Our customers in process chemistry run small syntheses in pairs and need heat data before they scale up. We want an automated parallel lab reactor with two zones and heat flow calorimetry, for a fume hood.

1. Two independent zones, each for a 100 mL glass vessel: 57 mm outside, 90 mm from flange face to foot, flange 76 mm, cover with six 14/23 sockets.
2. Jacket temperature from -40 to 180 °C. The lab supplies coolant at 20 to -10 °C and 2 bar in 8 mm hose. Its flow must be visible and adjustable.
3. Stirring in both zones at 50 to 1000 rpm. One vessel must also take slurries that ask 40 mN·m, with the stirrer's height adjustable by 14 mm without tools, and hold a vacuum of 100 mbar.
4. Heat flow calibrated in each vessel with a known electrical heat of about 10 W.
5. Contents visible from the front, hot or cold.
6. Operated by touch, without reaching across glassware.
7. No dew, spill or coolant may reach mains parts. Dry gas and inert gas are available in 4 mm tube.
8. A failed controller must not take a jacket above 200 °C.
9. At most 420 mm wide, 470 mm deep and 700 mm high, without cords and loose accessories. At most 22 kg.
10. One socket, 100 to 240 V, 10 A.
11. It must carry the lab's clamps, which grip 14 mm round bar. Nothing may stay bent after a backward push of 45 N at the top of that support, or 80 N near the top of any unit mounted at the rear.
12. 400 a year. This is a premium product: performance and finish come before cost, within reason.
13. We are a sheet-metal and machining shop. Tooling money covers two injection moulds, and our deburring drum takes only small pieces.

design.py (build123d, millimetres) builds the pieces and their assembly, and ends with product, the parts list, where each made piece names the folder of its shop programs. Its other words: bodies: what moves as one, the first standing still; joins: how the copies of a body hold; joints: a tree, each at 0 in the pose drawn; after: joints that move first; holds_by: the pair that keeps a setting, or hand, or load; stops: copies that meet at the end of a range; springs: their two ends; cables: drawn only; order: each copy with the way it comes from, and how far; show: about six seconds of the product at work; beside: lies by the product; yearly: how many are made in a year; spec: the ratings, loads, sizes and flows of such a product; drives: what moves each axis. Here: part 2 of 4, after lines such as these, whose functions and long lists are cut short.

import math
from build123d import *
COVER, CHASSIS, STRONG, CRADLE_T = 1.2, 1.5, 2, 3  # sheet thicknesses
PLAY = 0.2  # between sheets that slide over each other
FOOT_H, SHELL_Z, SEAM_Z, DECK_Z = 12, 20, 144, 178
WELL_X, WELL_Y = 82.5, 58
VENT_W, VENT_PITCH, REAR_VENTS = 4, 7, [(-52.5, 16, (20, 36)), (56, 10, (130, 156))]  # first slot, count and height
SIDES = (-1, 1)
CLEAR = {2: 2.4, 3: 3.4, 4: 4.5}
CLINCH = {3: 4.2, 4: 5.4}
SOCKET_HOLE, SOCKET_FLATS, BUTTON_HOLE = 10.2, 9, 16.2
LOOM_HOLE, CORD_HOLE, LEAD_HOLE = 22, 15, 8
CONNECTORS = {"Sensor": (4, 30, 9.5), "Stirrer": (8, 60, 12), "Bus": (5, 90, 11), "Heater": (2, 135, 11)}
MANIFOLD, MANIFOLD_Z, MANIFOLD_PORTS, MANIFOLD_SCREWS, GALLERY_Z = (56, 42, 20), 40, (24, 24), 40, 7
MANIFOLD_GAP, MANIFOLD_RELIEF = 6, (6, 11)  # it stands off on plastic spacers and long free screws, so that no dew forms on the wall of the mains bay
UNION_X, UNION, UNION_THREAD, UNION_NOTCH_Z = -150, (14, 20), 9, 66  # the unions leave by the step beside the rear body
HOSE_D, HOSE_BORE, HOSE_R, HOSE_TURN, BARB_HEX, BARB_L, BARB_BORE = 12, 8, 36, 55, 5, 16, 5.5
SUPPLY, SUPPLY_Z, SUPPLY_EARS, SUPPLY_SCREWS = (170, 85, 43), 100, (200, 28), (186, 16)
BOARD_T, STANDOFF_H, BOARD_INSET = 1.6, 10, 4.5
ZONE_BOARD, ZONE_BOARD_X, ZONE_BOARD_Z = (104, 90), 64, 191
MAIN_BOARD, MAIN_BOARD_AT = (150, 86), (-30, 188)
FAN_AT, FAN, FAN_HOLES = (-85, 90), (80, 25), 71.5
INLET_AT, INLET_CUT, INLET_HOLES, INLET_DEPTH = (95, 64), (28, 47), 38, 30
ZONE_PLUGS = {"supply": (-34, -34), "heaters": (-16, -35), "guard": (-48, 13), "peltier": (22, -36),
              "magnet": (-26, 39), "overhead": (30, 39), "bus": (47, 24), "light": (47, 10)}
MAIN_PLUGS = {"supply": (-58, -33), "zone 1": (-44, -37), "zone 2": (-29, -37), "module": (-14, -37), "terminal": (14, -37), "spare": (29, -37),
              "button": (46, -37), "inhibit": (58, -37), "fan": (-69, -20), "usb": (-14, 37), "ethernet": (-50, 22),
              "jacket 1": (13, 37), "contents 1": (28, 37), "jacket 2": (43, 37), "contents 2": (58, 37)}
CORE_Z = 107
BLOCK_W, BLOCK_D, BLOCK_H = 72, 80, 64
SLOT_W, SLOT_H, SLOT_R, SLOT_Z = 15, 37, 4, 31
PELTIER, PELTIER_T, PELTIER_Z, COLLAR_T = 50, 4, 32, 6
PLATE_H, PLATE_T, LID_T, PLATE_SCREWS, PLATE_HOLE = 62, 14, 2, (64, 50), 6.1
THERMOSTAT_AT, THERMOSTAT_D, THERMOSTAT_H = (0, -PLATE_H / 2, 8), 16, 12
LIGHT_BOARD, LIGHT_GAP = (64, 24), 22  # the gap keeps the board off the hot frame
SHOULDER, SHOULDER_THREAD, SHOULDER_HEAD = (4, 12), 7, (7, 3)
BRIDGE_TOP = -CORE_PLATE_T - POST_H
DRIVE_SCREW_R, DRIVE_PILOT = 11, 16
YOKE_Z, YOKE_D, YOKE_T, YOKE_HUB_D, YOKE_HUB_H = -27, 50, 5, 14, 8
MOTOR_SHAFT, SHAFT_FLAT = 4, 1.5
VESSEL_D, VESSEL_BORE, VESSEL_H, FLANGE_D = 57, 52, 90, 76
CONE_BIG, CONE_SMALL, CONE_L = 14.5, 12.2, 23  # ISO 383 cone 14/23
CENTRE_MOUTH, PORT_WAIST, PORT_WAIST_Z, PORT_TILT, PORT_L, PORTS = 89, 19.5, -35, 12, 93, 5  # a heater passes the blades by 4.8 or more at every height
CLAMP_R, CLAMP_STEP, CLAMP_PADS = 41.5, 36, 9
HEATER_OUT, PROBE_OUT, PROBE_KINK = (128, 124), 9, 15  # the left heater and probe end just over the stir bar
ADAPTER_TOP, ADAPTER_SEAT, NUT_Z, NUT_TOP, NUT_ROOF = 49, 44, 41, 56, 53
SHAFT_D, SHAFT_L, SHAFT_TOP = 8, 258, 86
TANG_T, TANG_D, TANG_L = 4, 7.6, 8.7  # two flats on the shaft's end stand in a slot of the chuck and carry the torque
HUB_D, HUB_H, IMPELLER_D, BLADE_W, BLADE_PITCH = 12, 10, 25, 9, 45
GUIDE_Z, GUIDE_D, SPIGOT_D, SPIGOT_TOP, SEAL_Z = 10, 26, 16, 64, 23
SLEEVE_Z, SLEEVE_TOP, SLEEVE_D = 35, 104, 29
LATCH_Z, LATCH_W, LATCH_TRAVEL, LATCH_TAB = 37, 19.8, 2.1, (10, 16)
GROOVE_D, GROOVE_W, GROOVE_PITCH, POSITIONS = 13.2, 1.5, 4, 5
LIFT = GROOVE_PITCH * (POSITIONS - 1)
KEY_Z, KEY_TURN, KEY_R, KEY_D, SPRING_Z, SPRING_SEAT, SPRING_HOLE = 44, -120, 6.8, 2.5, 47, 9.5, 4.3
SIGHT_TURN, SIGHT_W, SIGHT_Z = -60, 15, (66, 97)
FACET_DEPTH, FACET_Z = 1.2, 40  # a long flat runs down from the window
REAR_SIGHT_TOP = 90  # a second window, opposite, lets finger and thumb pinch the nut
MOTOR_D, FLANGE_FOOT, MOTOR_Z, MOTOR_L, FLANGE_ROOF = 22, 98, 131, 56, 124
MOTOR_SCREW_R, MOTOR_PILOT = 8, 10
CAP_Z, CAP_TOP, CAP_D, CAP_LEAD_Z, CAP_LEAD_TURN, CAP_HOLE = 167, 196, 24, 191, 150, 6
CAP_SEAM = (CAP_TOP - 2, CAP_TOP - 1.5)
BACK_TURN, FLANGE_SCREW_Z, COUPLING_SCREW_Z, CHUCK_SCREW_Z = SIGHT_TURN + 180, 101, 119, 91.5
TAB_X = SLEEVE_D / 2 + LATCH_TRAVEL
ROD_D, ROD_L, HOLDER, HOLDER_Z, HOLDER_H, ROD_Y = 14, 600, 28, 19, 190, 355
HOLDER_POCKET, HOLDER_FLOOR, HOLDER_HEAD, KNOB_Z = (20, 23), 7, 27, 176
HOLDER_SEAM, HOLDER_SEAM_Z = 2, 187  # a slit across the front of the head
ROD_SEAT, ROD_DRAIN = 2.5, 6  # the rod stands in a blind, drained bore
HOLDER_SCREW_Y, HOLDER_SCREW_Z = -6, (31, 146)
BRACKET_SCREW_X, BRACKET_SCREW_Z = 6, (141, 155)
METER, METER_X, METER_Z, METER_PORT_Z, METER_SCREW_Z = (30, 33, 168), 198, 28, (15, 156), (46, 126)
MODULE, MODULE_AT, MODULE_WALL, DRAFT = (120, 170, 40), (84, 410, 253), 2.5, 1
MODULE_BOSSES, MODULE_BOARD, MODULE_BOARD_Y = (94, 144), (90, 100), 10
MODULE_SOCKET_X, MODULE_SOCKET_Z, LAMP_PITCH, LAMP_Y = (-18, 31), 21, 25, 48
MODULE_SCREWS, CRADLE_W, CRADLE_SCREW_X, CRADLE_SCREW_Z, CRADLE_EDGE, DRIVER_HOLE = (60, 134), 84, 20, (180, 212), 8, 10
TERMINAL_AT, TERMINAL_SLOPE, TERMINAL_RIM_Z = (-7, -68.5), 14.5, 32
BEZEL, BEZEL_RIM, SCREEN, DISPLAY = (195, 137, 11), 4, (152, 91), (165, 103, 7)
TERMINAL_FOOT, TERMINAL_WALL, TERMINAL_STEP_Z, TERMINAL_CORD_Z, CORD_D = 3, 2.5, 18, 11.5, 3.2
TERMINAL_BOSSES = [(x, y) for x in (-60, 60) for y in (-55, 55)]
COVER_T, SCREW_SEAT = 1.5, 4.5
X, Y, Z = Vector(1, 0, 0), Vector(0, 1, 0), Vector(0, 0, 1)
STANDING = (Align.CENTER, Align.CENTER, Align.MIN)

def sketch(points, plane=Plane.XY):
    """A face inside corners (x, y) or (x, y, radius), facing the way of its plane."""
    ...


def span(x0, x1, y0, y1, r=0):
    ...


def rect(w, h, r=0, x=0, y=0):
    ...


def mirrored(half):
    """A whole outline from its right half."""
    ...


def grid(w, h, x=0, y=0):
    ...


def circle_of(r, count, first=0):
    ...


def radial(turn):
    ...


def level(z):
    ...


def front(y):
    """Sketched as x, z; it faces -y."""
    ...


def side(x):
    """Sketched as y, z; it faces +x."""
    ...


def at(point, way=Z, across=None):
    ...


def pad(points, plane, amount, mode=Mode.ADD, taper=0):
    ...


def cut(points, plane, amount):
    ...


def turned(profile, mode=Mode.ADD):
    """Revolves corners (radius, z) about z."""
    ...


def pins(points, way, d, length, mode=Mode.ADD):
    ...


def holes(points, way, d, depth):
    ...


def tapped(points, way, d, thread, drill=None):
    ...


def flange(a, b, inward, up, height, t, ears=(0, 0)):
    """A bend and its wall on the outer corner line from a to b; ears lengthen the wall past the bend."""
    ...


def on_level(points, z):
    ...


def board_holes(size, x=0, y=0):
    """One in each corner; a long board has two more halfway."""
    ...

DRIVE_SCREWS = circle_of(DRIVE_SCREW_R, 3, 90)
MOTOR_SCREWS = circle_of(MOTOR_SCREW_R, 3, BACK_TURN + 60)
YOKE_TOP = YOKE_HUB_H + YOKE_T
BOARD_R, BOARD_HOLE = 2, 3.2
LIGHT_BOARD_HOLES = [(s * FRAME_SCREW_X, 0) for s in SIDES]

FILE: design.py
def bare_board(size, places, pegs=()):
    with BuildPart() as board:
        pad(rect(*size, BOARD_R), Plane.XY, BOARD_T)
        holes(on_level(places, 0), Z, BOARD_HOLE, BOARD_T)
        if pegs:
            holes(on_level(pegs, 0), Z, 1.8, BOARD_T)
    return board.part


def peg_of(plug):
    """The locating peg of a Molex Mega-Fit header."""
    return plug[0] + 3.48, plug[1] - 5.62


def make_zone_board():
    return bare_board(ZONE_BOARD, board_holes(ZONE_BOARD), [peg_of(ZONE_PLUGS["supply"])])


def make_main_board():
    return bare_board(MAIN_BOARD, board_holes(MAIN_BOARD), [peg_of(MAIN_PLUGS["supply"])])


def make_module_board():
    return bare_board(MODULE_BOARD, board_holes(MODULE_BOARD))


def make_backlight_board():
    return bare_board(LIGHT_BOARD, LIGHT_BOARD_HOLES)


# ================================================================ rods and their holders
HOLDER_HOLLOW = span(-HOLDER_POCKET[0] / 2, HOLDER_POCKET[0] / 2, HOLDER_FLOOR, HOLDER_H - HOLDER_HEAD, 4.5)
ROD_BORE, ROD_CHAMFER, KEY_HOLE = ROD_D + 0.1, 0.8, 8.5
DRILL_SLOPE = math.tan(math.radians(31))  # the rod's edge rests on the cone that the drill leaves
ROD_BORE_END = ROD_SEAT + (ROD_BORE / 2 - ROD_D / 2 + ROD_CHAMFER) * DRILL_SLOPE


def rod_holder(s):
    """The right holder (1) or the left one (-1); the origin is on the rod's axis."""
    h = HOLDER / 2
    with BuildPart() as holder:
        pad(rect(HOLDER, HOLDER), Plane.XY, HOLDER_H)
        cut(HOLDER_HOLLOW, front(-h), -HOLDER_POCKET[1])
        cut(rect(HOLDER_POCKET[0] + HOLDER_SEAM, HOLDER_SEAM, HOLDER_SEAM / 2, 0, HOLDER_SEAM_Z), front(-h), -HOLDER_SEAM)
        turned([(0, ROD_BORE_END - ROD_BORE / 2 * DRILL_SLOPE), (ROD_BORE / 2, ROD_BORE_END), (ROD_BORE / 2, HOLDER_H), (0, HOLDER_H)], Mode.SUBTRACT)
        holes([(0, 0, 0)], Z, ROD_DRAIN, ROD_SEAT)
        tapped([(0, -h, KNOB_Z)], Y, 6, h)
        if s > 0:  # for the second knob and the flowmeter's bracket
            tapped([(h, 0, KNOB_Z)], -X, 6, h)
            tapped([(BRACKET_SCREW_X, h, z) for z in BRACKET_SCREW_Z], -Y, 4, HOLDER - HOLDER_POCKET[1])
        holes([(-s * h, HOLDER_SCREW_Y, z) for z in HOLDER_SCREW_Z], X * s, CLEAR[4], h)
        holes([(s * h, HOLDER_SCREW_Y, z) for z in HOLDER_SCREW_Z], X * -s, KEY_HOLE, h)
    return holder.part


def make_right_rod_holder():
    return rod_holder(1)


def make_left_rod_holder():
    return rod_holder(-1)


def make_support_rod():
    with BuildPart() as rod:
        Cylinder(ROD_D / 2, ROD_L, align=STANDING)
        chamfer(rod.edges().filter_by(GeomType.CIRCLE), ROD_CHAMFER)
    return rod.part


# ================================================================ touchscreen and calorimetry module
RIM = Plane((0, 0, TERMINAL_RIM_Z), x_dir=X, z_dir=Z.rotate(Axis.X, TERMINAL_SLOPE))
TERMINAL_PLAN = (BEZEL[0] - 1, round(BEZEL[1] * math.cos(math.radians(TERMINAL_SLOPE))) - 1)
TERMINAL_HEEL = (184, 112, -5)  # the lower tier: width, length, middle
TERMINAL_CREASE = (-52, 15)  # where the crease in the side starts and where it levels out
TERMINAL_CORNER, TERMINAL_FILLET, BOSS_FILLET = (4.5, 2.5), 1.3, 0.6  # upright corners outside and inside, hollow corners of the walls, roots of the bosses


def rim_z(y):
    return TERMINAL_RIM_Z + y * math.tan(math.radians(TERMINAL_SLOPE))


def terminal_body(wall=0):
    """The wedge, or with a wall the room inside it, running on past the rim. Every hollow corner between two walls is rounded with half the wall."""
    top, floor, step, (rise, flat) = 2 * TERMINAL_RIM_Z - 10 + wall, TERMINAL_FOOT + wall, TERMINAL_STEP_Z + wall, TERMINAL_CREASE
    r = TERMINAL_CORNER[bool(wall)]
    with BuildPart() as body:
        extrude(sketch(rect(TERMINAL_PLAN[0] - 2 * wall, TERMINAL_PLAN[1] - 2 * wall, r), level(top)), top - floor, dir=-Z, taper=DRAFT)
        cut([(rise, 0), (rise, floor), (flat, step), (BEZEL[1], step), (BEZEL[1], 0)], side(-BEZEL[0]), 2 * BEZEL[0])
        if wall:
            fillet([e for e in body.edges() if e.center().Z < step + 0.1 and round(e.center().Y) not in TERMINAL_CREASE], TERMINAL_FILLET)
        with BuildPart() as heel:
            extrude(sketch(rect(TERMINAL_HEEL[0] - 2 * wall, TERMINAL_HEEL[1] - 2 * wall, r, 0, TERMINAL_HEEL[2]), level(step + 1)), step + 1 - floor, dir=-Z, taper=DRAFT)
            if wall:
                fillet(heel.faces().sort_by(Axis.Z)[0].edges(), TERMINAL_FILLET)
        if not wall:  # under the overhang
            fillet([e for e in body.edges() if abs(e.bounding_box().max.Z - step) < 0.1 and abs(e.center().X) < TERMINAL_HEEL[0] / 2 + 0.1 and e.center().Y < TERMINAL_HEEL[1] / 2], TERMINAL_FILLET)
    return body.part


def terminal_wells():
    """The screws' wells and holes, which open downward."""
    with BuildPart() as wells:
        for x, y in TERMINAL_BOSSES:
            depth = rim_z(y) - SCREW_SEAT
            with Locations((x, y, 0)):
                Cone(3.2 + depth * math.tan(math.radians(DRAFT)), 3.2, depth, align=STANDING)
                Cylinder(CLEAR[3] / 2, depth + 2 * SCREW_SEAT, align=STANDING)
    return wells.part


def terminal_room():
    with BuildPart() as room:
        add(terminal_body(TERMINAL_WALL))
        for x, y in TERMINAL_BOSSES:
            h = rim_z(y) + 5
            with Locations((x, y, 0)):
                Cone(5 + h * math.tan(math.radians(DRAFT)), 5, h, align=STANDING, mode=Mode.SUBTRACT)
            fillet(room.edges(Select.LAST).filter_by(GeomType.CIRCLE).sort_by(Axis.Z)[0], BOSS_FILLET)
    return room.part


def make_terminal_base():
    with BuildPart() as base:
        add(terminal_body())
        add(terminal_room(), mode=Mode.SUBTRACT)
        split(bisect_by=RIM, keep=Keep.BOTTOM)
        add(terminal_wells(), mode=Mode.SUBTRACT)
        holes([TERMINAL_CORD], -Y, LEAD_HOLE, 2 * TERMINAL_WALL)
    return base.part


TERMINAL_CORD = (-TERMINAL_AT[0], TERMINAL_HEEL[2] + TERMINAL_HEEL[1] / 2, TERMINAL_CORD_Z)
BEZEL_OUTLINE = rect(*BEZEL[:2], 3)
COVER_SEAT = rect(BEZEL[0] - 2 * BEZEL_RIM, BEZEL[1] - 2 * BEZEL_RIM, 3.5)
DISPLAY_SEAT = rect(DISPLAY[0] + 0.6, DISPLAY[1] + 0.6, 3.5)
BEZEL_WINDOW = rect(DISPLAY[0] - 6, DISPLAY[1] - 6, 5.5)
DISPLAY_Z = BEZEL[2] - COVER_T - DISPLAY[2] - PLAY
BEZEL_SCREWS = [RIM.to_local_coords(Vector(x, y, rim_z(y))) for x, y in TERMINAL_BOSSES]
UPRIGHT = Z.rotate(Axis.X, -TERMINAL_SLOPE)
BEZEL_SPOT, BEZEL_THREAD, BEZEL_DRILL = 1, 6.5, 8


def make_terminal_frame():
    with BuildPart() as frame:
        pad(BEZEL_OUTLINE, Plane.XY, BEZEL[2])
        chamfer(frame.faces().sort_by(Axis.Z)[-1].edges(), 1)
        cut(COVER_SEAT, level(BEZEL[2]), -COVER_T)
        cut(DISPLAY_SEAT, level(DISPLAY_Z), BEZEL[2])
        cut(BEZEL_WINDOW, Plane.XY, BEZEL[2])
        starts = [p - UPRIGHT for p in BEZEL_SCREWS]
        holes(starts, UPRIGHT, 6, 1 + BEZEL_SPOT)
        tapped(starts, UPRIGHT, 3, 1 + BEZEL_THREAD, 1 + BEZEL_DRILL)
    return frame.part


def make_terminal_cover():
    with BuildPart() as cover:
        pad(rect(BEZEL[0] - 2 * BEZEL_RIM - 0.6, BEZEL[1] - 2 * BEZEL_RIM - 0.6, 3.5), Plane.XY, COVER_T)
        cut(rect(SCREEN[0] + 0.6, SCREEN[1] + 0.6, 0.5), Plane.XY, COVER_T)
    return cover.part


CASE_H = MODULE[2] - COVER
LAMPS = [(k * LAMP_PITCH, LAMP_Y) for k in (-1, 0, 1)]
CASE_ROOF = MODULE[1] / 2 - MODULE_SOCKET_Z * math.tan(math.radians(DRAFT))
CASE_UP, CASE_DOWN = Y.rotate(Axis.X, DRAFT), -Y.rotate(Axis.X, -DRAFT)
CASE_SOCKETS = [Vector(x, CASE_ROOF, MODULE_SOCKET_Z) for x in MODULE_SOCKET_X]
CASE_CORD = Vector(0, -CASE_ROOF, MODULE_SOCKET_Z)


def module_body():
    with BuildPart() as body:
        pad(rect(*MODULE[:2], 5), Plane.XY, CASE_H, taper=DRAFT)
        fillet(body.faces().sort_by(Axis.Z)[-1].edges(), 3)
    return body.part


def module_room():
    depth = CASE_H - MODULE_WALL
    with BuildPart() as room:
        pad(rect(MODULE[0] - 2 * MODULE_WALL, MODULE[1] - 2 * MODULE_WALL, 5 - MODULE_WALL), Plane.XY, depth, taper=DRAFT)
        with Locations(*grid(*MODULE_BOSSES)):
            Cone(2.9, 2.9 + depth * math.tan(math.radians(DRAFT / 2)), depth, align=STANDING, mode=Mode.SUBTRACT)
            Cone(1.25, 1.1, 11, align=STANDING)
        fillet(room.faces().sort_by(Axis.Z)[-1].edges(), 1)
        pins(on_level(LAMPS, depth), Z, 4, MODULE_WALL)
    return room.part


def make_module_case():
    """z = 0 is its open back."""
    with BuildPart() as case:
        add(module_body())
        add(module_room(), mode=Mode.SUBTRACT)
        holes(CASE_SOCKETS, -CASE_UP, SOCKET_HOLE, MODULE_WALL + 1)
        holes([CASE_CORD], -CASE_DOWN, LEAD_HOLE, MODULE_WALL + 1)
    return case.part


MODULE_NUTS = grid(*MODULE_SCREWS)
MODULE_STANDOFFS = board_holes(MODULE_BOARD, 0, MODULE_BOARD_Y)


def make_module_back():
    with BuildPart() as back:
        pad(rect(*MODULE[:2], 5), Plane.XY, -COVER)
        for points, d in ((grid(*MODULE_BOSSES), CLEAR[3]), (MODULE_NUTS, CLINCH[4]), (MODULE_STANDOFFS, CLINCH[3])):
            holes(on_level(points, 0), -Z, d, COVER)
    return back.part


# ================================================================ probe adapters, z = 0 at the mouth of a port
CONE = [(CONE_SMALL / 2, -CONE_L), (CONE_BIG / 2, 0)]  # mates with the ISO 383 socket 14/23
ADAPTER_LOW = [*CONE, (CONE_BIG / 2, 10), (8.5, 10), (8.5, 23), (10.5, 23), (11, 23.5), (11, 37.5)]
ADAPTER_HIGH = [(10.5, 38), (7, 38), (7, ADAPTER_TOP - 0.7), (6.3, ADAPTER_TOP)]
ADAPTER_BORE, FERRULE_D, RELIEF = 6.2, 10, 2
FERRULE_SEAT = [(FERRULE_D / 2, ADAPTER_TOP), (ADAPTER_BORE / 2, ADAPTER_SEAT)]  # the nut drives the ferrule into this cone


def relief(d, z, way=1):
    """The groove in which a fine thread runs out at a shoulder."""
    turned(span(d / 2 - 0.8, d / 2 + 0.1, *sorted((z, z + way * RELIEF))), Mode.SUBTRACT)


def make_probe_adapter():
    """Its body is knurled."""
    with BuildPart() as adapter:
        turned([(ADAPTER_BORE / 2, -CONE_L), *ADAPTER_LOW, *ADAPTER_HIGH, *FERRULE_SEAT])
        relief(14, ADAPTER_HIGH[0][1])
    return adapter.part


NUT_OUT = [(10.5, NUT_Z), (11, NUT_Z + 0.5), (11, NUT_TOP - 0.8), (10.2, NUT_TOP)]
NUT_THREAD = 10


def make_adapter_nut():
    """Its rim is knurled."""
    with BuildPart() as nut:
        turned([(ADAPTER_BORE / 2, NUT_Z), *NUT_OUT, (ADAPTER_BORE / 2, NUT_TOP)])
        tapped([(0, 0, NUT_Z)], Z, 14, NUT_THREAD, NUT_ROOF - NUT_Z)
    return nut.part


SHAFT_BORE, WASHER_T, SEAL_D, SEAL_T = 8.1, 1.6, 16, 5
# The guide is screwed hard on the cone's collar. A pilot lines the two up and carries the static seal; only the guide bears the shaft
COLLAR_Z, CONE_THREAD_TOP, CONE_BORE, PILOT_D = 8, 15, 8.5, SEAL_D - 0.05
GLAND_RING, GLAND_RING_Z, GLAND_RING_SEAT = (13.5, 1.5), 20, (13.6, 2)
# The cone stands on the rim of the 14/23 socket and stays clear of the ground glass, so that it can grow when hot.
# Two O-rings, squeezed by 20 %, seal it, keep it upright and hold the motor's reaction
CONE_CLEAR, CONE_SHOULDER_D, CONE_RINGS, CONE_RING_Z, CONE_RING_SEAT = 0.1, 18, [(11.5, 1.5), (10.5, 1.5)], (-4, -15), (1.2, 2)
CONE_GROOVES = [(CONE_BIG / 2 + z / 20 - CONE_RING_SEAT[0], z - CONE_RING_SEAT[1] / 2, z + CONE_RING_SEAT[1] / 2) for z in CONE_RING_Z]
CONE_LOW = [*[(r - CONE_CLEAR, z) for r, z in CONE], (CONE_SHOULDER_D / 2, 0), (CONE_SHOULDER_D / 2, 3), (10.7, 3), (11.5, 3.8), (11.5, 7.2)]
CONE_HIGH = [(10.7, COLLAR_Z), (9, COLLAR_Z), (9, CONE_THREAD_TOP - 0.7), (8.3, CONE_THREAD_TOP), (PILOT_D / 2, CONE_THREAD_TOP), (PILOT_D / 2, SEAL_Z - 0.4), (PILOT_D / 2 - 0.4, SEAL_Z)]


def make_stirrer_cone():
    with BuildPart() as cone:
        turned([(CONE_BORE / 2, -CONE_L), *CONE_LOW, *CONE_HIGH, (CONE_BORE / 2, SEAL_Z)])
        relief(18, COLLAR_Z)
        turned(rect(SEAL_D - GLAND_RING_SEAT[0], GLAND_RING_SEAT[1], 0, SEAL_D / 2, GLAND_RING_Z), Mode.SUBTRACT)
        for root, low, high in CONE_GROOVES:
            turned(span(root, CONE_BIG / 2, low, high), Mode.SUBTRACT)
    return cone.part


GUIDE_OUT = [(SPIGOT_D / 2 - 0.6, SPIGOT_TOP), (SPIGOT_D / 2, SPIGOT_TOP - 0.6), (SPIGOT_D / 2, SLEEVE_Z), (GUIDE_D / 2, SLEEVE_Z), (GUIDE_D / 2, GUIDE_Z + 0.8)]
GUIDE_NOSE = [(GUIDE_D / 2 - 0.8, GUIDE_Z), (10.5, GUIDE_Z), (10.5, COLLAR_Z)]
GREEN_RING_Z, GREEN_RING_SEAT = 31, (21.9, 3.2)
GROOVES = [LATCH_Z + k * GROOVE_PITCH for k in range(POSITIONS)]
GUIDE_THREAD, SEAL_ROOF, KEY_W = 8.1, SEAL_Z + SEAL_T + 2 * WASHER_T + PLAY, KEY_D + 0.2
GUIDE_IN = [(8.5, COLLAR_Z), (8.5, COLLAR_Z + GUIDE_THREAD + 1.5), (SEAL_D / 2, COLLAR_Z + GUIDE_THREAD + 2.5), (SEAL_D / 2, SEAL_ROOF)]
KEYWAY = (KEY_Z - KEY_D, KEY_Z + LIFT + KEY_D / 2)


def make_stirrer_guide():
    with BuildPart() as guide:
        turned([(SHAFT_BORE / 2, SPIGOT_TOP), *GUIDE_OUT, *GUIDE_NOSE, *GUIDE_IN, (SHAFT_BORE / 2, SEAL_ROOF)])
        turned(rect(GUIDE_D - GREEN_RING_SEAT[0], GREEN_RING_SEAT[1], 0, GUIDE_D / 2, GREEN_RING_Z), Mode.SUBTRACT)
        for z in GROOVES:
            turned(span(GROOVE_D / 2, SPIGOT_D, z, z + GROOVE_W), Mode.SUBTRACT)
        tapped([(0, 0, COLLAR_Z)], Z, 18, GUIDE_THREAD)
        cut(span(-KEY_W / 2, KEY_W / 2, *KEYWAY, KEY_W / 2), facing(KEY_TURN, KEY_R), SPIGOT_D / 4)
    return guide.part


def facing(turn, r):
    """An upright plane r from the axis that looks outward; sketched as across, z."""
    return Plane(radial(turn) * r, x_dir=radial(turn + 90), z_dir=radial(turn))


HEAD_OUT = [(SLEEVE_D / 2 - 0.6, SLEEVE_TOP), (SLEEVE_D / 2, SLEEVE_TOP - 0.6), (SLEEVE_D / 2, SLEEVE_Z + 0.6), (SLEEVE_D / 2 - 0.6, SLEEVE_Z)]
HEAD_IN = [(MOTOR_D / 2 + 0.45, SLEEVE_TOP), (MOTOR_D / 2 + 0.05, SLEEVE_TOP - 0.4), (MOTOR_D / 2 + 0.05, FLANGE_FOOT), (9.5, FLANGE_FOOT), (9.5, SPIGOT_TOP + 1), (SPIGOT_D / 2 + 0.05, SPIGOT_TOP + 1), (SPIGOT_D / 2 + 0.05, SLEEVE_Z)]
SIGHT, REAR_SIGHT = [mirrored([(2.5, SIGHT_Z[0], 2.2), (SIGHT_W / 2, SIGHT_Z[0] + 7, 3), (SIGHT_W / 2, top, 5)]) for top in (SIGHT_Z[1], REAR_SIGHT_TOP)]
FACET = span(-SIGHT_W / 2 - 1, SIGHT_W / 2 + 1, FACET_Z, SIGHT_Z[0] + 14, 6.5)
THUMB_FLAT = span(-2.5, 2.5, KEY_Z - 6, KEY_Z + 11, 2.5)
T_SLOT, T_NECK = (20, 1.4), 8
BEND_FLAT_X, BEND_FLAT_TOP = SLEEVE_D / 2 - COVER, LATCH_Z + 2 * COVER + PLAY  # room for the bend of the latch's tab
SCREW_FLAT_R, SCREW_FLAT_Z, FLANGE_HOLE = 14, 97.5, 3.2


def make_stirrer_sleeve():
    r = SLEEVE_D / 2
    with BuildPart() as sleeve:
        turned(HEAD_OUT + HEAD_IN[::-1])
        cut(SIGHT, facing(SIGHT_TURN, 5), r)
        cut(FACET, facing(SIGHT_TURN, r - FACET_DEPTH), 2)
        cut(REAR_SIGHT, facing(BACK_TURN, 5), r)
        cut(THUMB_FLAT, facing(KEY_TURN, r - 1), 2)
        cut(rect(2 * SLEEVE_D, T_SLOT[0]), level(LATCH_Z), T_SLOT[1])  # the latch's slot
        cut(rect(2 * SLEEVE_D, T_NECK), level(SLEEVE_Z), LATCH_Z - SLEEVE_Z)
        cut(span(-r, r, SLEEVE_Z, BEND_FLAT_TOP), side(BEND_FLAT_X), 2)
        holes([(r, 0, SPRING_Z)], -X, SPRING_HOLE, r - SPRING_SEAT)
        tapped([radial(KEY_TURN) * r + Z * KEY_Z], -radial(KEY_TURN), KEY_D, r / 2)
        cut(span(-r, r, SCREW_FLAT_Z, SLEEVE_TOP), facing(BACK_TURN, SCREW_FLAT_R), 2)
        holes([radial(BACK_TURN) * r + Z * FLANGE_SCREW_Z], -radial(BACK_TURN), FLANGE_HOLE, r / 2)
    return sleeve.part


LATCH_HOLE = (GROOVE_D + 2 * LATCH_TRAVEL, SPIGOT_D + 0.6)  # pressed in, it clears the spigot by 0.7 at both ends


def make_height_latch():
    t, w = COVER, LATCH_W / 2
    with BuildPart() as latch:
        pad([(-12.5, -3.5, 1), (-7.5, -w, 2), (8.5, -w, 2), (12.5, -LATCH_TAB[0] / 2), (TAB_X - t, -LATCH_TAB[0] / 2), (TAB_X - t, LATCH_TAB[0] / 2), (12.5, LATCH_TAB[0] / 2), (8.5, w, 2), (-7.5, w, 2), (-12.5, 3.5, 1)], level(LATCH_Z), t)
        flange((TAB_X + t, -LATCH_TAB[0] / 2, LATCH_Z), (TAB_X + t, LATCH_TAB[0] / 2, LATCH_Z), -X, Z, LATCH_TAB[1], t)
        cut(rect(*LATCH_HOLE, LATCH_HOLE[1] / 2, LATCH_TRAVEL), level(LATCH_Z), t)
    return latch.part


SPRING = {"wire": 0.4, "outer": 4, "active_coils": 5, "free_length": 9.5, "fitted_length": TAB_X - SPRING_SEAT}


def make_latch_spring():
    with BuildPart() as spring:
        turned(span(SPRING["outer"] / 2 - SPRING["wire"], SPRING["outer"] / 2, 0, SPRING["fitted_length"]))
    return spring.part


FLANGE_OUT = [(MOTOR_D / 2 - 0.4, FLANGE_FOOT), (MOTOR_D / 2, FLANGE_FOOT + 0.4), (MOTOR_D / 2, MOTOR_Z)]
FLANGE_BORE, KEY_WAY_D, MOTOR_HEAD_BORE = MOTOR_PILOT + 0.04, 4, 4.3  # the M2 heads have 0.5 of room, and leave walls of 0.8


def make_motor_flange():
    with BuildPart() as part:
        turned([(FLANGE_BORE / 2, FLANGE_FOOT), *FLANGE_OUT, (FLANGE_BORE / 2, MOTOR_Z)])
        holes(on_level(MOTOR_SCREWS, MOTOR_Z), -Z, CLEAR[2], MOTOR_Z - FLANGE_ROOF)
        holes(on_level(MOTOR_SCREWS, FLANGE_FOOT), Z, MOTOR_HEAD_BORE, FLANGE_ROOF - FLANGE_FOOT)
        holes([radial(BACK_TURN) * MOTOR_D / 2 + Z * COUPLING_SCREW_Z], -radial(BACK_TURN), KEY_WAY_D, MOTOR_D / 2)  # to the coupling's screw
        tapped([radial(BACK_TURN) * MOTOR_D / 2 + Z * FLANGE_SCREW_Z], -radial(BACK_TURN), 3, MOTOR_D / 2)
    return part.part


CAP_OUT = [(CAP_D / 2 - 0.3, CAP_Z), (CAP_D / 2, CAP_Z + 0.3), (CAP_D / 2, CAP_TOP - 0.4), (CAP_D / 2 - 0.4, CAP_TOP)]
CAP_IN = [(MOTOR_D / 2 + 0.05, CAP_Z), (MOTOR_D / 2 + 0.05, MOTOR_Z + MOTOR_L), (10, MOTOR_Z + MOTOR_L), (10, CAP_TOP - 1.5)]


def make_motor_cap():
    with BuildPart() as cap:
        turned([*CAP_OUT, (0, CAP_TOP), (0, CAP_IN[-1][1]), *CAP_IN[::-1]])
        turned(span(CAP_D / 2 - 0.3, CAP_D, *CAP_SEAM), Mode.SUBTRACT)
        holes([radial(CAP_LEAD_TURN) * CAP_D / 2 + Z * CAP_LEAD_Z], -radial(CAP_LEAD_TURN), CAP_HOLE, 4)
    return cap.part


CHUCK_TOP, STUB_TOP, COUPLING_STEP, COUPLING_TOP = 88, 95, 97.3, 122
COUPLING_OUT = [(4.4, COUPLING_TOP), (4.7, COUPLING_TOP - 0.3), (4.7, COUPLING_STEP), (6.6, COUPLING_STEP), (7, COUPLING_STEP - 0.4), (7, CHUCK_TOP)]
STUB_D, STUB_HOLE, STUB_FLOOR = 8, 3.1, -3  # the coupling's screw stands across the stub like a pin


def make_coupling():
    way = radial(BACK_TURN)
    with BuildPart() as coupling:
        turned([(MOTOR_SHAFT / 2, COUPLING_TOP - 0.3), (MOTOR_SHAFT / 2 + 0.3, COUPLING_TOP), *COUPLING_OUT, (MOTOR_SHAFT / 2, CHUCK_TOP)])
        holes([(0, 0, CHUCK_TOP)], Z, STUB_D, STUB_TOP + 0.5 - CHUCK_TOP)
        tapped([way * 5 + Z * COUPLING_SCREW_Z], -way, 3, 5)
        tapped([way * 7 + Z * CHUCK_SCREW_Z], -way, 3, 7)
    return coupling.part


# The nut's floor pushes the collet into a cone in the chuck, which shuts it in the shaft's waist, under the tang. It only keeps the shaft up, and does so by its form:
# the nut must come back more than two turns before the tang can pass
CHUCK_THREAD, CHUCK_MOUTH, CHUCK_SHOULDER, CHUCK_D, NUT_FLOOR = 14, 73.5, 82, 16, 71
TANG_Z, TANG_ROOF, TANG_SLOT = SHAFT_TOP - TANG_L + PLAY, SHAFT_TOP + PLAY, rect(9, TANG_T + 0.1, 1.6)
SEAT_R, SEAT_ANGLE, TAKE_UP, COLLET_BORE, SLIT_W = 5.3, 10, 1, 6.7, 1.5
TOMMY_D, TOMMY_DEPTH, TOMMY_Z = 3, 3.5, 85  # a pin in this hole holds the spindle through the rear window while the nut is turned


def on_seat(z):
    return SEAT_R - (z - CHUCK_MOUTH) * math.tan(math.radians(SEAT_ANGLE)), z


CHUCK_SEAT = [on_seat(CHUCK_MOUTH), on_seat(TANG_Z)]
COLLET = [on_seat(TANG_Z - TAKE_UP), on_seat(CHUCK_MOUTH), (SEAT_R, NUT_FLOOR)]

CHUCK_LOW = [(CHUCK_THREAD / 2 - 0.6, CHUCK_MOUTH), (CHUCK_THREAD / 2, CHUCK_MOUTH + 0.6), (CHUCK_THREAD / 2, CHUCK_SHOULDER),
             (CHUCK_D / 2 - 0.4, CHUCK_SHOULDER), (CHUCK_D / 2, CHUCK_SHOULDER + 0.4), (CHUCK_D / 2, CHUCK_TOP - 0.4)]
CHUCK_HIGH = [(CHUCK_D / 2 - 0.4, CHUCK_TOP), (STUB_D / 2 - 0.02, CHUCK_TOP), (STUB_D / 2 - 0.02, STUB_TOP - 0.4), (STUB_D / 2 - 0.4, STUB_TOP)]


def make_chuck():
    way = radial(BACK_TURN)
    with BuildPart() as chuck:
        turned([*CHUCK_SEAT[::-1], *CHUCK_LOW, *CHUCK_HIGH, (0, STUB_TOP), (0, TANG_Z)])
        cut(TANG_SLOT, level(TANG_Z), TANG_ROOF - TANG_Z)
        relief(CHUCK_THREAD, CHUCK_SHOULDER, -1)
        holes([way * STUB_FLOOR + Z * CHUCK_SCREW_Z], way, STUB_HOLE, STUB_D)
        holes([way * CHUCK_D / 2 + Z * TOMMY_Z], -way, TOMMY_D, TOMMY_DEPTH)
    return chuck.part


def make_collet():
    top = COLLET[0][1]
    with BuildPart() as collet:
        turned([(COLLET_BORE / 2, top), *COLLET, (COLLET_BORE / 2, NUT_FLOOR)])
        cut(span(0, SHAFT_D, -SLIT_W / 2, SLIT_W / 2), level(NUT_FLOOR), top - NUT_FLOOR)
    return collet.part


CHUCK_NUT_OUT = [(5.2, 67), (8.5, 72), (8.5, 80.1), (8.1, 80.5)]
CHUCK_NUT_HOLE, CHUCK_NUT_TOP = 8.4, CHUCK_NUT_OUT[-1][1]
CHUCK_NUT_THREAD = CHUCK_NUT_TOP - CHUCK_MOUTH + TAKE_UP


def make_chuck_nut():
    """Its rim is knurled."""
    with BuildPart() as nut:
        turned([(CHUCK_NUT_HOLE / 2, CHUCK_NUT_OUT[0][1]), *CHUCK_NUT_OUT, (CHUCK_NUT_HOLE / 2, CHUCK_NUT_TOP)])
        tapped([(0, 0, CHUCK_NUT_TOP)], -Z, CHUCK_THREAD, CHUCK_NUT_THREAD, CHUCK_NUT_TOP - NUT_FLOOR)
    return nut.part


SHAFT_CHAMFER = 0.5
SHAFT_END = [(TANG_D / 2 - SHAFT_CHAMFER, SHAFT_L), (TANG_D / 2, SHAFT_L - SHAFT_CHAMFER)]  # it leads through seal and collet
WAIST_D, WAIST_RAMP = 6.8, 2.5  # the long lower ramp leads into the seal
WAIST_LOW, WAIST_HIGH = (SHAFT_L - SHAFT_TOP + z for z in (NUT_FLOOR - PLAY, COLLET[0][1]))
WAIST = [(TANG_D / 2, SHAFT_L - TANG_L), (WAIST_D / 2, WAIST_HIGH), (WAIST_D / 2, WAIST_LOW), (SHAFT_D / 2, WAIST_LOW - WAIST_RAMP)]


def make_stirrer_shaft():
    with BuildPart() as shaft:
        turned([(0, 0), (SHAFT_D / 2 - SHAFT_CHAMFER, 0), (SHAFT_D / 2, SHAFT_CHAMFER), *WAIST[::-1], *SHAFT_END[::-1], (0, SHAFT_L)])
        for s in SIDES:
            cut(span(-SHAFT_D, SHAFT_D, SHAFT_L - TANG_L, SHAFT_L), facing(90 * s, TANG_T / 2), SHAFT_D)
    return shaft.part


HUB_OUT = [(HUB_D / 2 - 0.3, HUB_H), (HUB_D / 2, HUB_H - 0.3), (HUB_D / 2, 0)]


def make_impeller_hub():
    with BuildPart() as hub:
        turned([(SHAFT_BORE / 2, HUB_H), *HUB_OUT, (SHAFT_BORE / 2, 0)])
    return hub.part


def make_impeller_blade():
    """x runs outward from the shaft's axis."""
    with BuildPart() as blade:
        pad([(HUB_D / 2, -BLADE_W / 2), (IMPELLER_D / 2 - 0.5, -BLADE_W / 2, 1.5), (IMPELLER_D / 2 - 0.5, BLADE_W / 2, 1.5), (HUB_D / 2, BLADE_W / 2)], level(-COVER / 2), COVER)
    return blade.part


# ================================================================ standard parts
HEADS = {"cap": {2: (3.8, 2, 1.5), 3: (5.5, 3, 2.5), 4: (7, 4, 3)}, "button": {3: (5.7, 1.65, 2), 4: (7.6, 2.2, 2.5)}}


def hexagon(af, z0, z1, mode=Mode.ADD):
    pad(circle_of(af / math.sqrt(3), 6), level(z0), z1 - z0, mode)


def make_screw(kind, d, length):
    across, high, key = HEADS[kind][d]
    head = [(across / 2, high * 0.9), (across * 0.45, high)] if kind == "cap" else [(across / 2, high * 0.15), (across * 0.4, high * 0.72), (across * 0.21, high)]
    with BuildPart() as screw:
        turned([(0, -length), (d * 0.38, -length), (d / 2, d * 0.12 - length), (d / 2, 0), (across / 2, 0), *head, (0, high)])
        hexagon(key, high * 0.45, high, Mode.SUBTRACT)
    return screw.part


def make_shoulder_screw():
    (d, length), (across, high) = SHOULDER, SHOULDER_HEAD
    tip = -length - SHOULDER_THREAD
    with BuildPart() as screw:
        turned([(0, tip), (1.15, tip), (1.5, tip + 0.35), (1.5, -length), (d / 2, -length), (d / 2, 0), (across / 2, 0), (across / 2, high, 0.3), (0, high)])
        hexagon(2, high * 0.4, high, Mode.SUBTRACT)
    return screw.part


def make_set_screw(d, length):
    with BuildPart() as screw:
        turned([(0, -length), (d * 0.38, -length), (d / 2, d * 0.12 - length), (d / 2, 0), (0, 0)])
        hexagon(d / 2, -1.2, 0, Mode.SUBTRACT)
    return screw.part


def make_round(*profile):
    """A bought part that is a plain body of revolution."""
    with BuildPart() as part:
        turned(list(profile))
    return part.part


def make_tube(d, bore, z0, z1):
    return make_round(*span(bore / 2, d / 2, z0, z1))


def make_clinch_nut(d, body, high):
    return make_round((d / 2, -0.9), (CLINCH[d] / 2, -0.9), (CLINCH[d] / 2, 0), (body / 2, 0), (body / 2, high), (d / 2, high))


def make_nut(d, af, high):
    with BuildPart() as nut:
        hexagon(af, 0, high)
        holes([(0, 0, 0)], Z, d, high)
    return nut.part


def make_o_ring(bore, cord):
    with BuildPart() as ring:
        Torus((bore + cord) / 2, cord / 2)
    return ring.part


def make_grommet(hole, bore, wall):
    r, lip = hole / 2, hole / 2 + 1.5
    return make_round((bore / 2, -1.5), (lip, -1.5, 0.7), (lip, 0), (r, 0), (r, wall), (lip, wall), (lip, wall + 1.5, 0.7), (bore / 2, wall + 1.5))


def make_cord_grip(wall):
    """A head outside and a barb behind the wall; the hole closes it on the cord."""
    r, bore = LEAD_HOLE / 2, CORD_D / 2
    return make_round((bore, -1.5), (r + 1.5, -1.5, 0.7), (r + 1.5, 0), (r, 0), (r, wall), (r + 0.6, wall), (r - 0.4, wall + 3), (bore, wall + 3))


def make_box(w, h, t, r=0):
    with BuildPart() as box:
        pad(rect(w, h, r), Plane.XY, t)
    return box.part


# ================================================================ bought units
def make_foot(high=FOOT_H):
    return make_round((0, -high), (8.5, -high, 1.5), (10, 0), (2, 0), (2, 6), (0, 6))


def make_button():
    return make_round((0, -28), (6.5, -28), (6.5, -18), (8, -18), (8, 0), (9.5, 0), (9.5, 1), (8.5, 2), (7, 2), (7, 1), (6.3, 1), (6.3, 2.4, 0.6), (0, 2.4))


def make_supply():
    with BuildPart() as supply:
        pad(rect(*SUPPLY[:2], 1), Plane.XY, SUPPLY[2])
        for s in SIDES:  # the mains and the output terminals
            cut(rect(24, 50, 0, s * SUPPLY[0] / 2), level(SUPPLY[2]), -14)
        for k in range(-8, 9):
            cut(rect(3, 60, 1.5, k * VENT_PITCH), level(SUPPLY[2]), -1)
        pad(rect(*SUPPLY_EARS, 3), Plane.XY, CHASSIS)
        holes(on_level(grid(*SUPPLY_SCREWS), 0), Z, CLEAR[4], CHASSIS)
    return supply.part


def make_fan():
    with BuildPart() as fan:
        pad(rect(FAN[0], FAN[0], 4), Plane.XY, FAN[1])
        holes([(0, 0, 0)], Z, FAN[0] - 4, FAN[1])
        pins([(0, 0, 2)], Z, 30, FAN[1] - 2)
        for strut in (rect(FAN[0] - 2, 3), rect(3, FAN[0] - 2)):
            pad(strut, level(FAN[1]), -2)
        with PolarLocations(0, 7), Locations(Pos(24.5, 0, 11) * Rot(40, 0, 0)):
            Box(23, 15, 1)
        tapped(on_level(grid(FAN_HOLES, FAN_HOLES), 0), Z, 4, 10)
    return fan.part


def panel_socket(size, depth, screws, mouth):
    with BuildPart() as socket:
        pad(rect(screws + 9, size[1] + 4, 3), Plane.XY, 2)
        pad(rect(size[0] - 0.4, size[1] - 0.4, 2), Plane.XY, -depth)
        cut(mouth, level(2), -14)
        holes([(s * screws / 2, 0, 0) for s in SIDES], Z, CLEAR[3], 2)
    return socket.part


def make_mains_inlet():
    with BuildPart() as inlet:  # IEC 60320 C14 with a switch and a fuse drawer
        add(panel_socket(INLET_CUT, INLET_DEPTH, INLET_HOLES, mirrored([(12, -20), (12, -9), (7, -4)])))
        for x, y in ((-7, -14), (0, -10), (7, -14)):
            pad(rect(2, 4, 0, x, y), level(-12), 12)
        pad(rect(20, 11, 1, 0, 14), level(2), 3)
        pad(rect(22, 7, 1, 0, 2), level(2), 1)
    return inlet.part


def keys(kind, w, r, z, mode=Mode.ADD):
    for s in SIDES:
        pad(span(3, r, -w / 2, w / 2), Plane.XY.rotated((0, 0, 90 + s * CONNECTORS[kind][1] / 2)).offset(z), 4 - z, mode)


def make_socket(kind):
    with BuildPart() as socket:
        turned([(0, -13), (4, -13), (4, -10), (5, -10), (5, 0), (6.5, 0), (6.5, 3.5), (6, 4), (3.5, 4), (3.5, -5), (0, -5)])
        keys(kind, 1, 4.1, 0.5, Mode.SUBTRACT)
        for s in SIDES:
            cut(span(-5, 5, -10, 0), side(s * SOCKET_FLATS / 2), s)
        pad(span(-2, 2, 6, 9.5), Plane.XY, 3)  # the hinge and the open dust cap
        pad(span(-2, 2, 7, 9.5), level(3), 4)
        pins([(0, 7, 11.5)], Y, 11, 2.5)
    return socket.part


PLUG_TOP, BOOT_TOP, MARKER_L = 30, 53, 37


def make_plug(kind):
    r = CONNECTORS[kind][2] / 2
    with BuildPart() as plug:
        turned([(0, -4), (3, -4), (3.5, -3.5), (3.5, 4), (r, 4), (r, 18), (r - 0.8, 18.5), (r - 0.8, 21), (r - 0.3, 21.5), (r - 0.3, PLUG_TOP - 0.6), (r - 0.9, PLUG_TOP), (0, PLUG_TOP)])
        keys(kind, 0.8, 4, 1)
    return plug.part


def make_plug_boot(kind):
    r = CONNECTORS[kind][2] / 2 - 0.8
    return make_round((2, PLUG_TOP), (r, PLUG_TOP), (r, PLUG_TOP + 5), (r - 1, PLUG_TOP + 8), (2.6, BOOT_TOP), (2, BOOT_TOP))


def make_terminator():
    with BuildPart() as plug:
        pins([(0, 0, -4)], Z, 7, 8)
        pad(span(-14, 14, -8, 6.5, 2), level(4), 17)
        keys("Bus", 0.8, 4, 1)
    return plug.part


GAS_VALVE, GAS_VALVE_PORTS = (22, 12, 18), [(-6, 0, -10), (6, 0, -10)]


def make_gas_valve():
    """z = 0 is the outside of the panel; its knob passes through the hole."""
    with BuildPart() as valve:
        pad(rect(*GAS_VALVE[:2], 2), level(-CHASSIS), -GAS_VALVE[2])
        turned([(0, -CHASSIS), (5, -CHASSIS), (5, 8), (2, 8), (2, 12), (4.3, 12), (4.3, 22, 0.8), (0, 22)])
        holes(GAS_VALVE_PORTS, -Z, 4, GAS_VALVE[2])
    return valve.part


def make_gas_fitting(bore, length):
    """A push-in fitting M5 for a tube of 4; a check valve makes it longer."""
    return make_round((bore / 2, -4), (2.5, -4), (2.5, 0), (4.5, 0), (4.5, length - 2), (3.5, length - 2), (3.5, length), (2, length), (2, length - TUBE_SEAT), (bore / 2, length - TUBE_SEAT))


FITTING_L, CHECK_VALVE_L, WELL_FITTING_L, TUBE_SEAT = 14, 22, 22, 11


def make_purge_coupling():
    with BuildPart() as coupling:
        turned([(2, -18), (4, -18), (4, -10), (5, -10), (5, 0), (4.2, 0), (4.2, 6), (5.2, 6.5), (5.2, 11), (4.5, 11.5), (4.5, 14), (5.2, 14.5), (5.2, 19), (4.2, 21), (2, 21)])
        hexagon(12, 0, 3)
        holes([(0, 0, 0)], Z, 4, 3)
    return coupling.part


def nipple(z):
    """The barbed end for the hose, from z up."""
    r = HOSE_BORE / 2
    return [(r, z), (r, z + BARB_L - 5), (r + 0.3, z + BARB_L - 5), (r - 0.4, z + BARB_L), (0, z + BARB_L)]


def make_barb():
    with BuildPart() as barb:
        hexagon(12, 0, BARB_HEX)
        turned([(0, -7), (4.4, -7), (5, -6.4), (5, 0), (HOSE_BORE / 2, 0), *nipple(BARB_HEX)])
        holes([(0, 0, -7)], Z, BARB_BORE, 7 + BARB_HEX + BARB_L)
    return barb.part


UNION_BEND = Vector(0, 0, -MANIFOLD_GAP - GALLERY_Z)


def make_union():
    """z = 0 lies on the wet face of the bulkhead; the inner barb points along x."""
    with BuildPart() as union:
        pad(rect(UNION[0], UNION[0], 1), Plane.XY, -UNION[1])
        turned([(0, 0), (5, 0), (5, UNION_THREAD), *nipple(UNION_THREAD)])
        add(at(UNION_BEND, X) * make_round((0, UNION[0] / 2), *nipple(UNION[0] / 2)))
        holes([UNION_BEND - Z * 3], Z, BARB_BORE, UNION[1] + UNION_THREAD + BARB_L)
        holes([UNION_BEND], X, BARB_BORE - 0.1, UNION[0] + BARB_L)
    return union.part


def make_manifold_spacer():
    """z = 0 lies on the manifold; the spigot stands in its bore and keeps the screw off the brass."""
    bore, collar, spigot, length = 4.3 / 2, 10 / 2, (MANIFOLD_RELIEF[0] - 0.1) / 2, 2
    return make_round((bore, -length), (spigot - 0.5, -length), (spigot, 0.5 - length), (spigot, 0), (collar, 0), (collar, MANIFOLD_GAP), (bore, MANIFOLD_GAP))


def make_blanking_plug(d, length):
    with BuildPart() as plug:
        turned([(0, -length), (d / 2 - 0.5, -length), (d / 2, 0.5 - length), (d / 2, 0), (d / 2 + 2, 0), (d / 2 + 2, 2.5), (0, 2.5)])
        hexagon(d / 2, 0, 2.5, Mode.SUBTRACT)
    return plug.part


def make_hose(path, r):
    with BuildPart() as hose:
        with BuildLine() as line:
            FilletPolyline(*path, radius=r)
        with BuildSketch(Plane.XZ):
            Circle(HOSE_D / 2)
            Circle(HOSE_BORE / 2, mode=Mode.SUBTRACT)
        sweep(path=line.line)
    return hose.part


def make_ear_clamp():
    r = HOSE_D / 2 - 0.3  # closed, it squeezes the hose's wall by 15 %
    with BuildPart() as clamp:
        turned(span(r, r + 0.6, -3, 3))
        pad(span(-2, 2, r + 0.2, r + 2.6, 0.4), level(-3), 6)
    return clamp.part


def make_thermostat():
    r = THERMOSTAT_D / 2
    return make_round((0, -6), (2, -6), (2, 0), (4, 0), (4, 2), (r, 2), (r, THERMOSTAT_H, 1), (0, THERMOSTAT_H))


def make_motor_grommet():
    r = CAP_HOLE / 2
    return make_round((1.9, -3.4), (r + 0.4, -3.4), (r + 0.4, -2.6), (r, -2.6), (r, 0), (r + 0.6, 0), (2.6, 3), (1.9, 3))


def flatted(z0, z1, turn):
    cut(span(-MOTOR_SHAFT, MOTOR_SHAFT, z0, z1), facing(turn, SHAFT_FLAT), 1)


def make_flat_stator():
    """z = 0 is the motor's face."""
    with BuildPart() as stator:
        turned([(2, CHASSIS), (DRIVE_PILOT / 2, CHASSIS), (DRIVE_PILOT / 2, 0), (21.5, 0), (21.5, -4), (18, -4), (18, -17), (2, -17)])
        pad(span(-9, 9, 18, 30), level(-4), 1.5)  # the board with the Hall sensors
        tapped(on_level(DRIVE_SCREWS, 0), -Z, 3, 5.5)
    return stator.part


def make_flat_rotor():
    top = YOKE_Z + YOKE_TOP - BRIDGE_TOP + CHASSIS
    with BuildPart() as rotor:
        turned([(0, top), (1.68, top), (1.98, top - 0.3), (1.98, -17.2), (18.4, -17.2), (18.4, -5), (21.5, -5), (21.5, -21, 2), (0, -21)])
        flatted(4, top, 90)
    return rotor.part


def make_stirrer_stator():
    top = MOTOR_Z + MOTOR_L
    with BuildPart() as stator:
        turned([(2, MOTOR_Z - 1.5), (MOTOR_PILOT / 2, MOTOR_Z - 1.5), (MOTOR_PILOT / 2, MOTOR_Z), (MOTOR_D / 2, MOTOR_Z), (MOTOR_D / 2, top), (0, top), (0, top - 1), (2, top - 1),
                (2, top - 6), (6.3, top - 6), (6.3, MOTOR_Z + 6), (2, MOTOR_Z + 6)])
        tapped(on_level(MOTOR_SCREWS, MOTOR_Z), Z, 2, 4)
    return stator.part


def make_stirrer_rotor():
    top, tip = MOTOR_Z + MOTOR_L, MOTOR_Z - 17
    with BuildPart() as rotor:
        turned([(0, tip), (1.68, tip), (1.98, tip + 0.3), (1.98, MOTOR_Z + 6.1), (6, MOTOR_Z + 6.1), (6, top - 6.1), (1.98, top - 6.1), (1.98, top - 1.5), (0, top - 1.5)])
        flatted(tip, tip + 10, BACK_TURN)
    return rotor.part


def make_shaft_seal():
    """The cup opens toward the air, which closes its lips when the reactor is under vacuum; they are drawn free. The heel stands on the cone."""
    r, shaft = SEAL_D / 2, SHAFT_D / 2
    return make_round((shaft, 0), (r, 0), (r + 0.15, SEAL_T), (r - 1.25, SEAL_T), (r - 1.4, 1.5), (shaft + 1, 1.5), (shaft + 0.85, SEAL_T - 0.5), (shaft - 0.15, SEAL_T - 0.5), (shaft, 1.5))


def make_stir_bar():
    with BuildPart() as bar:
        turned([(0, 0), (6, 0, 3), (6, 15, 3), (0, 15)])
        for way in (X, Y):
            with Locations(at((0, 0, 7.5), way)):
                Cylinder(4.5, 38)
        fillet([e for e in bar.edges().filter_by(GeomType.CIRCLE) if (e.arc_center - Z * 7.5).length > 18], 3.5)
    return bar.part


FLANGE_RIM, FLANGE_ROOT = 4, 6


def make_vessel():
    r, bore = VESSEL_D / 2, VESSEL_BORE / 2
    return make_round((0, -VESSEL_H), (r, -VESSEL_H, 6), (r, -FLANGE_ROOT), (FLANGE_D / 2, -FLANGE_RIM), (FLANGE_D / 2, 0), (31.6, 0), (31.6, -2.1), (28.2, -2.1), (28.2, 0),
                      (bore, 0), (bore, r - bore - VESSEL_H, 3.5), (0, r - bore - VESSEL_H))


def port(k):
    """The mouth of a side port on the cover. The ports lean past the stirrer shaft, so that the probes miss it."""
    return Rot(0, 0, -360 * k / PORTS) * Pos(PORT_WAIST, 0, PORT_WAIST_Z) * Rot(PORT_TILT, 0, 0) * Pos(0, 0, PORT_L)


def make_vessel_cover():
    r, bore = VESSEL_D / 2, VESSEL_BORE / 2
    necks = [(Pos(0, 0, CENTRE_MOUTH), CENTRE_MOUTH - 16, 0), *[(port(k), 48, 2) for k in range(PORTS)]]  # the side necks are drawn in at their feet
    with BuildPart() as cover:
        turned([(0, 0), (FLANGE_D / 2, 0), (FLANGE_D / 2, FLANGE_RIM), (r, FLANGE_ROOT), (r, 24, 13), (0, 24)])
        for place, length, drawn in necks:
            add(place * make_round((0, -length), (8.6 - drawn, -length), (8.7, 12 - length), (9, -CONE_L), (9, -3), (10, -3), (10, 0, 0.8), (0, 0)))
        turned([(0, 0), (bore, 0), (bore, 21.5, 10.5), (0, 21.5)], Mode.SUBTRACT)
        for place, length, drawn in necks:
            add(place * make_round((0, -length), (CONE_SMALL / 2 - drawn, -length), (CONE_SMALL / 2, 12 - length), *CONE, (0, 0)), mode=Mode.SUBTRACT)
    return cover.part


def make_stopper():
    return make_round((0, -CONE_L), *CONE, (CONE_BIG / 2, 2), (9, 2), (9, 4), (5.2, 4), (5.2, 9), (9.5, 9, 1.2), (9.5, 13, 1.2), (0, 13))


def make_joint_clip():
    """Open toward -x, with its finger loop toward +x."""
    with BuildPart() as clip:
        turned(span(9, 11.5, -5.5, -3))
        turned(span(6.5, 11.5, 4, 6.5))
        cut([(0, 0), (-14, 17), (-14, -17)], level(-6), 13)
        pad(span(10.2, 12.2, -3.5, 3.5), level(-5.5), 12)
        pad(span(10.2, 20, -5.5, 6.5, 4.5)[1:3] + [(10.2, 6.5), (10.2, -5.5)], front(1.2), 2.4)
        cut(span(12.2, 17.8, -3.3, 4.3, 2.4), front(1.2), 2.4)
    return clip.part


PAD_H = 9
PAD_TURNS = [CLAMP_STEP * (k + 1) for k in range(CLAMP_PADS)]


def make_chain_clamp():
    """Grooved pads on a chain of links; the lock lies toward +x."""
    chord, apothem = 2 * CLAMP_R * math.sin(math.radians(CLAMP_STEP / 2)), CLAMP_R * math.cos(math.radians(CLAMP_STEP / 2))
    lock, slope = CLAMP_R * math.cos(math.radians(CLAMP_STEP)), (FLANGE_ROOT - FLANGE_RIM) / ((FLANGE_D - VESSEL_D) / 2)
    jaw, bar = [(44.5, PAD_H), (33, PAD_H), (33, FLANGE_RIM + 5 * slope), (38.5, FLANGE_RIM - 0.5 * slope)], [(41, 11), (lock - 1, 25), (lock + 3, 27), (47, 12)]
    with BuildPart() as chain:
        for turn in PAD_TURNS:
            revolve(sketch(jaw + [(r, -z) for r, z in jaw[::-1]], Plane.XZ.rotated((0, 0, turn - 9))), Axis.Z, 18)
            add(Pos(radial(turn) * CLAMP_R) * make_round((0, -11.8), (2.5, -11.8, 1), (2.5, 11.8, 1), (0, 11.8)))
        for turn in PAD_TURNS[:-1]:
            plane = Plane.XY.rotated((0, 0, turn + CLAMP_STEP / 2))
            for s in SIDES:
                pad(rect(7, chord + 7, 3.5, apothem), plane.offset(s * PAD_H), s * 1.2)
            pad(span(apothem + 3, apothem + 5, -5.5, 5.5), plane.offset(-PAD_H - 1.2), 2 * PAD_H + 2.4)
        for s in SIDES:
            pad(bar + [(x, -y) for x, y in bar[::-1]], level(s * PAD_H), s * 1.2)
        pad(span(41, 49, -12, 12, 1.5), level(-PAD_H), 2 * PAD_H)
        pins([(46.5, -12, 0)], -Y, 4.5, 14)  # the tension screw and its wire handle
        pad([(-24, 0, 2), (-41, 12.5, 3), (-41, -12.5, 3)], side(45.4), 2.2)
        cut([(-27.6, 0, 0.6), (-38.8, 8.2, 0.8), (-38.8, -8.2, 0.8)], side(45.4), 2.2)
    return chain.part


def make_calibration_heater():
    return make_round((0, -260), (3, -260, 2), (3, -20), (2.7, -20), (2.7, -19), (3, -19), (3, 0, 0.6), (0, 0))


PROBE_L, PROBE_ROOT, PROBE_BEND, PROBE_HANDLE = 175, 34, NUT_TOP + 2, 46
PROBE_END = Pos(0, 0, PROBE_BEND) * Rot(0, PROBE_KINK, 0)


def make_probe():
    """The sheath, a sleeve that the ferrule grips, and the tilted handle."""
    with BuildPart() as probe:
        turned([(0, PROBE_ROOT - PROBE_L), (1.6, PROBE_ROOT - PROBE_L, 1.2), (1.6, PROBE_ROOT), (3, PROBE_ROOT + 1), (3, PROBE_BEND + 0.5), (0, PROBE_BEND + 0.5)])
        add(PROBE_END * make_round((0, 0), (2.4, 0), (2.9, 1.5), (2.9, PROBE_HANDLE - 3), (2, PROBE_HANDLE), (0, PROBE_HANDLE)))
    return probe.part


def make_probe_guard():
    """A black sleeve, shrunk over the joint of probe and lead."""
    return make_round((2.9, PROBE_HANDLE - 12), (3.6, PROBE_HANDLE - 12), (3.6, PROBE_HANDLE - 2), (2.6, PROBE_HANDLE + 2), (2, PROBE_HANDLE + 12), (1.1, PROBE_HANDLE + 12),
                      (1.1, PROBE_HANDLE), (2, PROBE_HANDLE), (2.9, PROBE_HANDLE - 3))


def make_ferrule():
    (r, top), (nose, bottom) = FERRULE_SEAT
    return make_round((3, bottom + 1), (nose + (r - nose) / (top - bottom), bottom + 1), (r, top), (r, NUT_ROOF, 0.4), (3, NUT_ROOF))


KNOB_SHANK = 9


def make_knob():
    """The origin is the screw's tip."""
    with BuildPart() as knob:
        turned([(0, 0), (2.4, 0), (3, 0.6), (3, KNOB_SHANK), (6, KNOB_SHANK), (6, KNOB_SHANK + 3), (9.5, KNOB_SHANK + 3), (9.5, KNOB_SHANK + 13, 2), (0, KNOB_SHANK + 13)])
        holes(on_level(circle_of(10, 12), KNOB_SHANK + 3), Z, 2.4, 10)
    return knob.part


METER_TUBE_Y = -METER[1] / 2 - 2


def make_meter_body():
    """The origin is the middle of its lower rear edge."""
    w, d, h = METER
    with BuildPart() as body:
        pad(span(-w / 2, w / 2, -d, 0, 1), Plane.XY, h)
        holes([(0, METER_TUBE_Y, h)], -Z, 11, h - METER_PORT_Z[0])
        holes([(0, METER_TUBE_Y, h)], -Z, 20, 6)
        holes([(0, 0, z) for z in METER_PORT_Z], -Y, 10, -METER_TUBE_Y)
        holes([(0, -d, METER_PORT_Z[0])], Y, 12, d + METER_TUBE_Y)
        tapped([(0, 0, z) for z in METER_SCREW_Z], -Y, 4, 10)
        for k in range(19):  # the scale
            cut(span(-4 if k % 2 else -9, 4, 37 + 5.5 * k, 37.6 + 5.5 * k), front(-d), -0.3)
    return body.part


def make_meter_barb():
    return make_round((2, -8), (5, -8), (5, 0), (6, 0), (6, 12), (3.4, 12), (3.4, 19), (4.4, 19), (3.4, 24), (4.4, 24), (3.2, 30), (2, 30))


def make_meter_knob():
    with BuildPart() as knob:
        turned([(0, 12), (8.5, 12), (9.5, 13), (9, 28), (8, 29), (6.5, 29), (6.5, 28), (0, 28)])
        holes(on_level(circle_of(9.8, 14), 14), Z, 1.8, 15)
    return knob.part


CONTROLLER_T = 8


def make_display():
    with BuildPart() as display:
        pad(rect(*DISPLAY[:2], 3.5), Plane.XY, DISPLAY[2])
        pad(rect(*SCREEN, 0.5), level(DISPLAY[2]), COVER_T)
        pad(rect(120, 60, 2, 0, 8), Plane.XY, -CONTROLLER_T)
    return display.part


# ================================================================ where the pieces stand
CORES = [Pos(s * WELL_X, WELL_Y, CORE_Z) for s in SIDES]
FLANKS = [c * at((s * BLOCK_W / 2, 0, PELTIER_Z), X * s, Y) for c in CORES for s in SIDES]
PLATES = [f * Pos(0, 0, PELTIER_T) for f in FLANKS]
PLATE_BOLTS = [p * Pos(x, y, PLATE_T + LID_T) for p in PLATES for x, y in grid(*PLATE_SCREWS)]
WINDOWS = [c * at((0, s * BLOCK_D / 2, SLOT_Z), Y * s, X * -s) for c in CORES for s in SIDES]
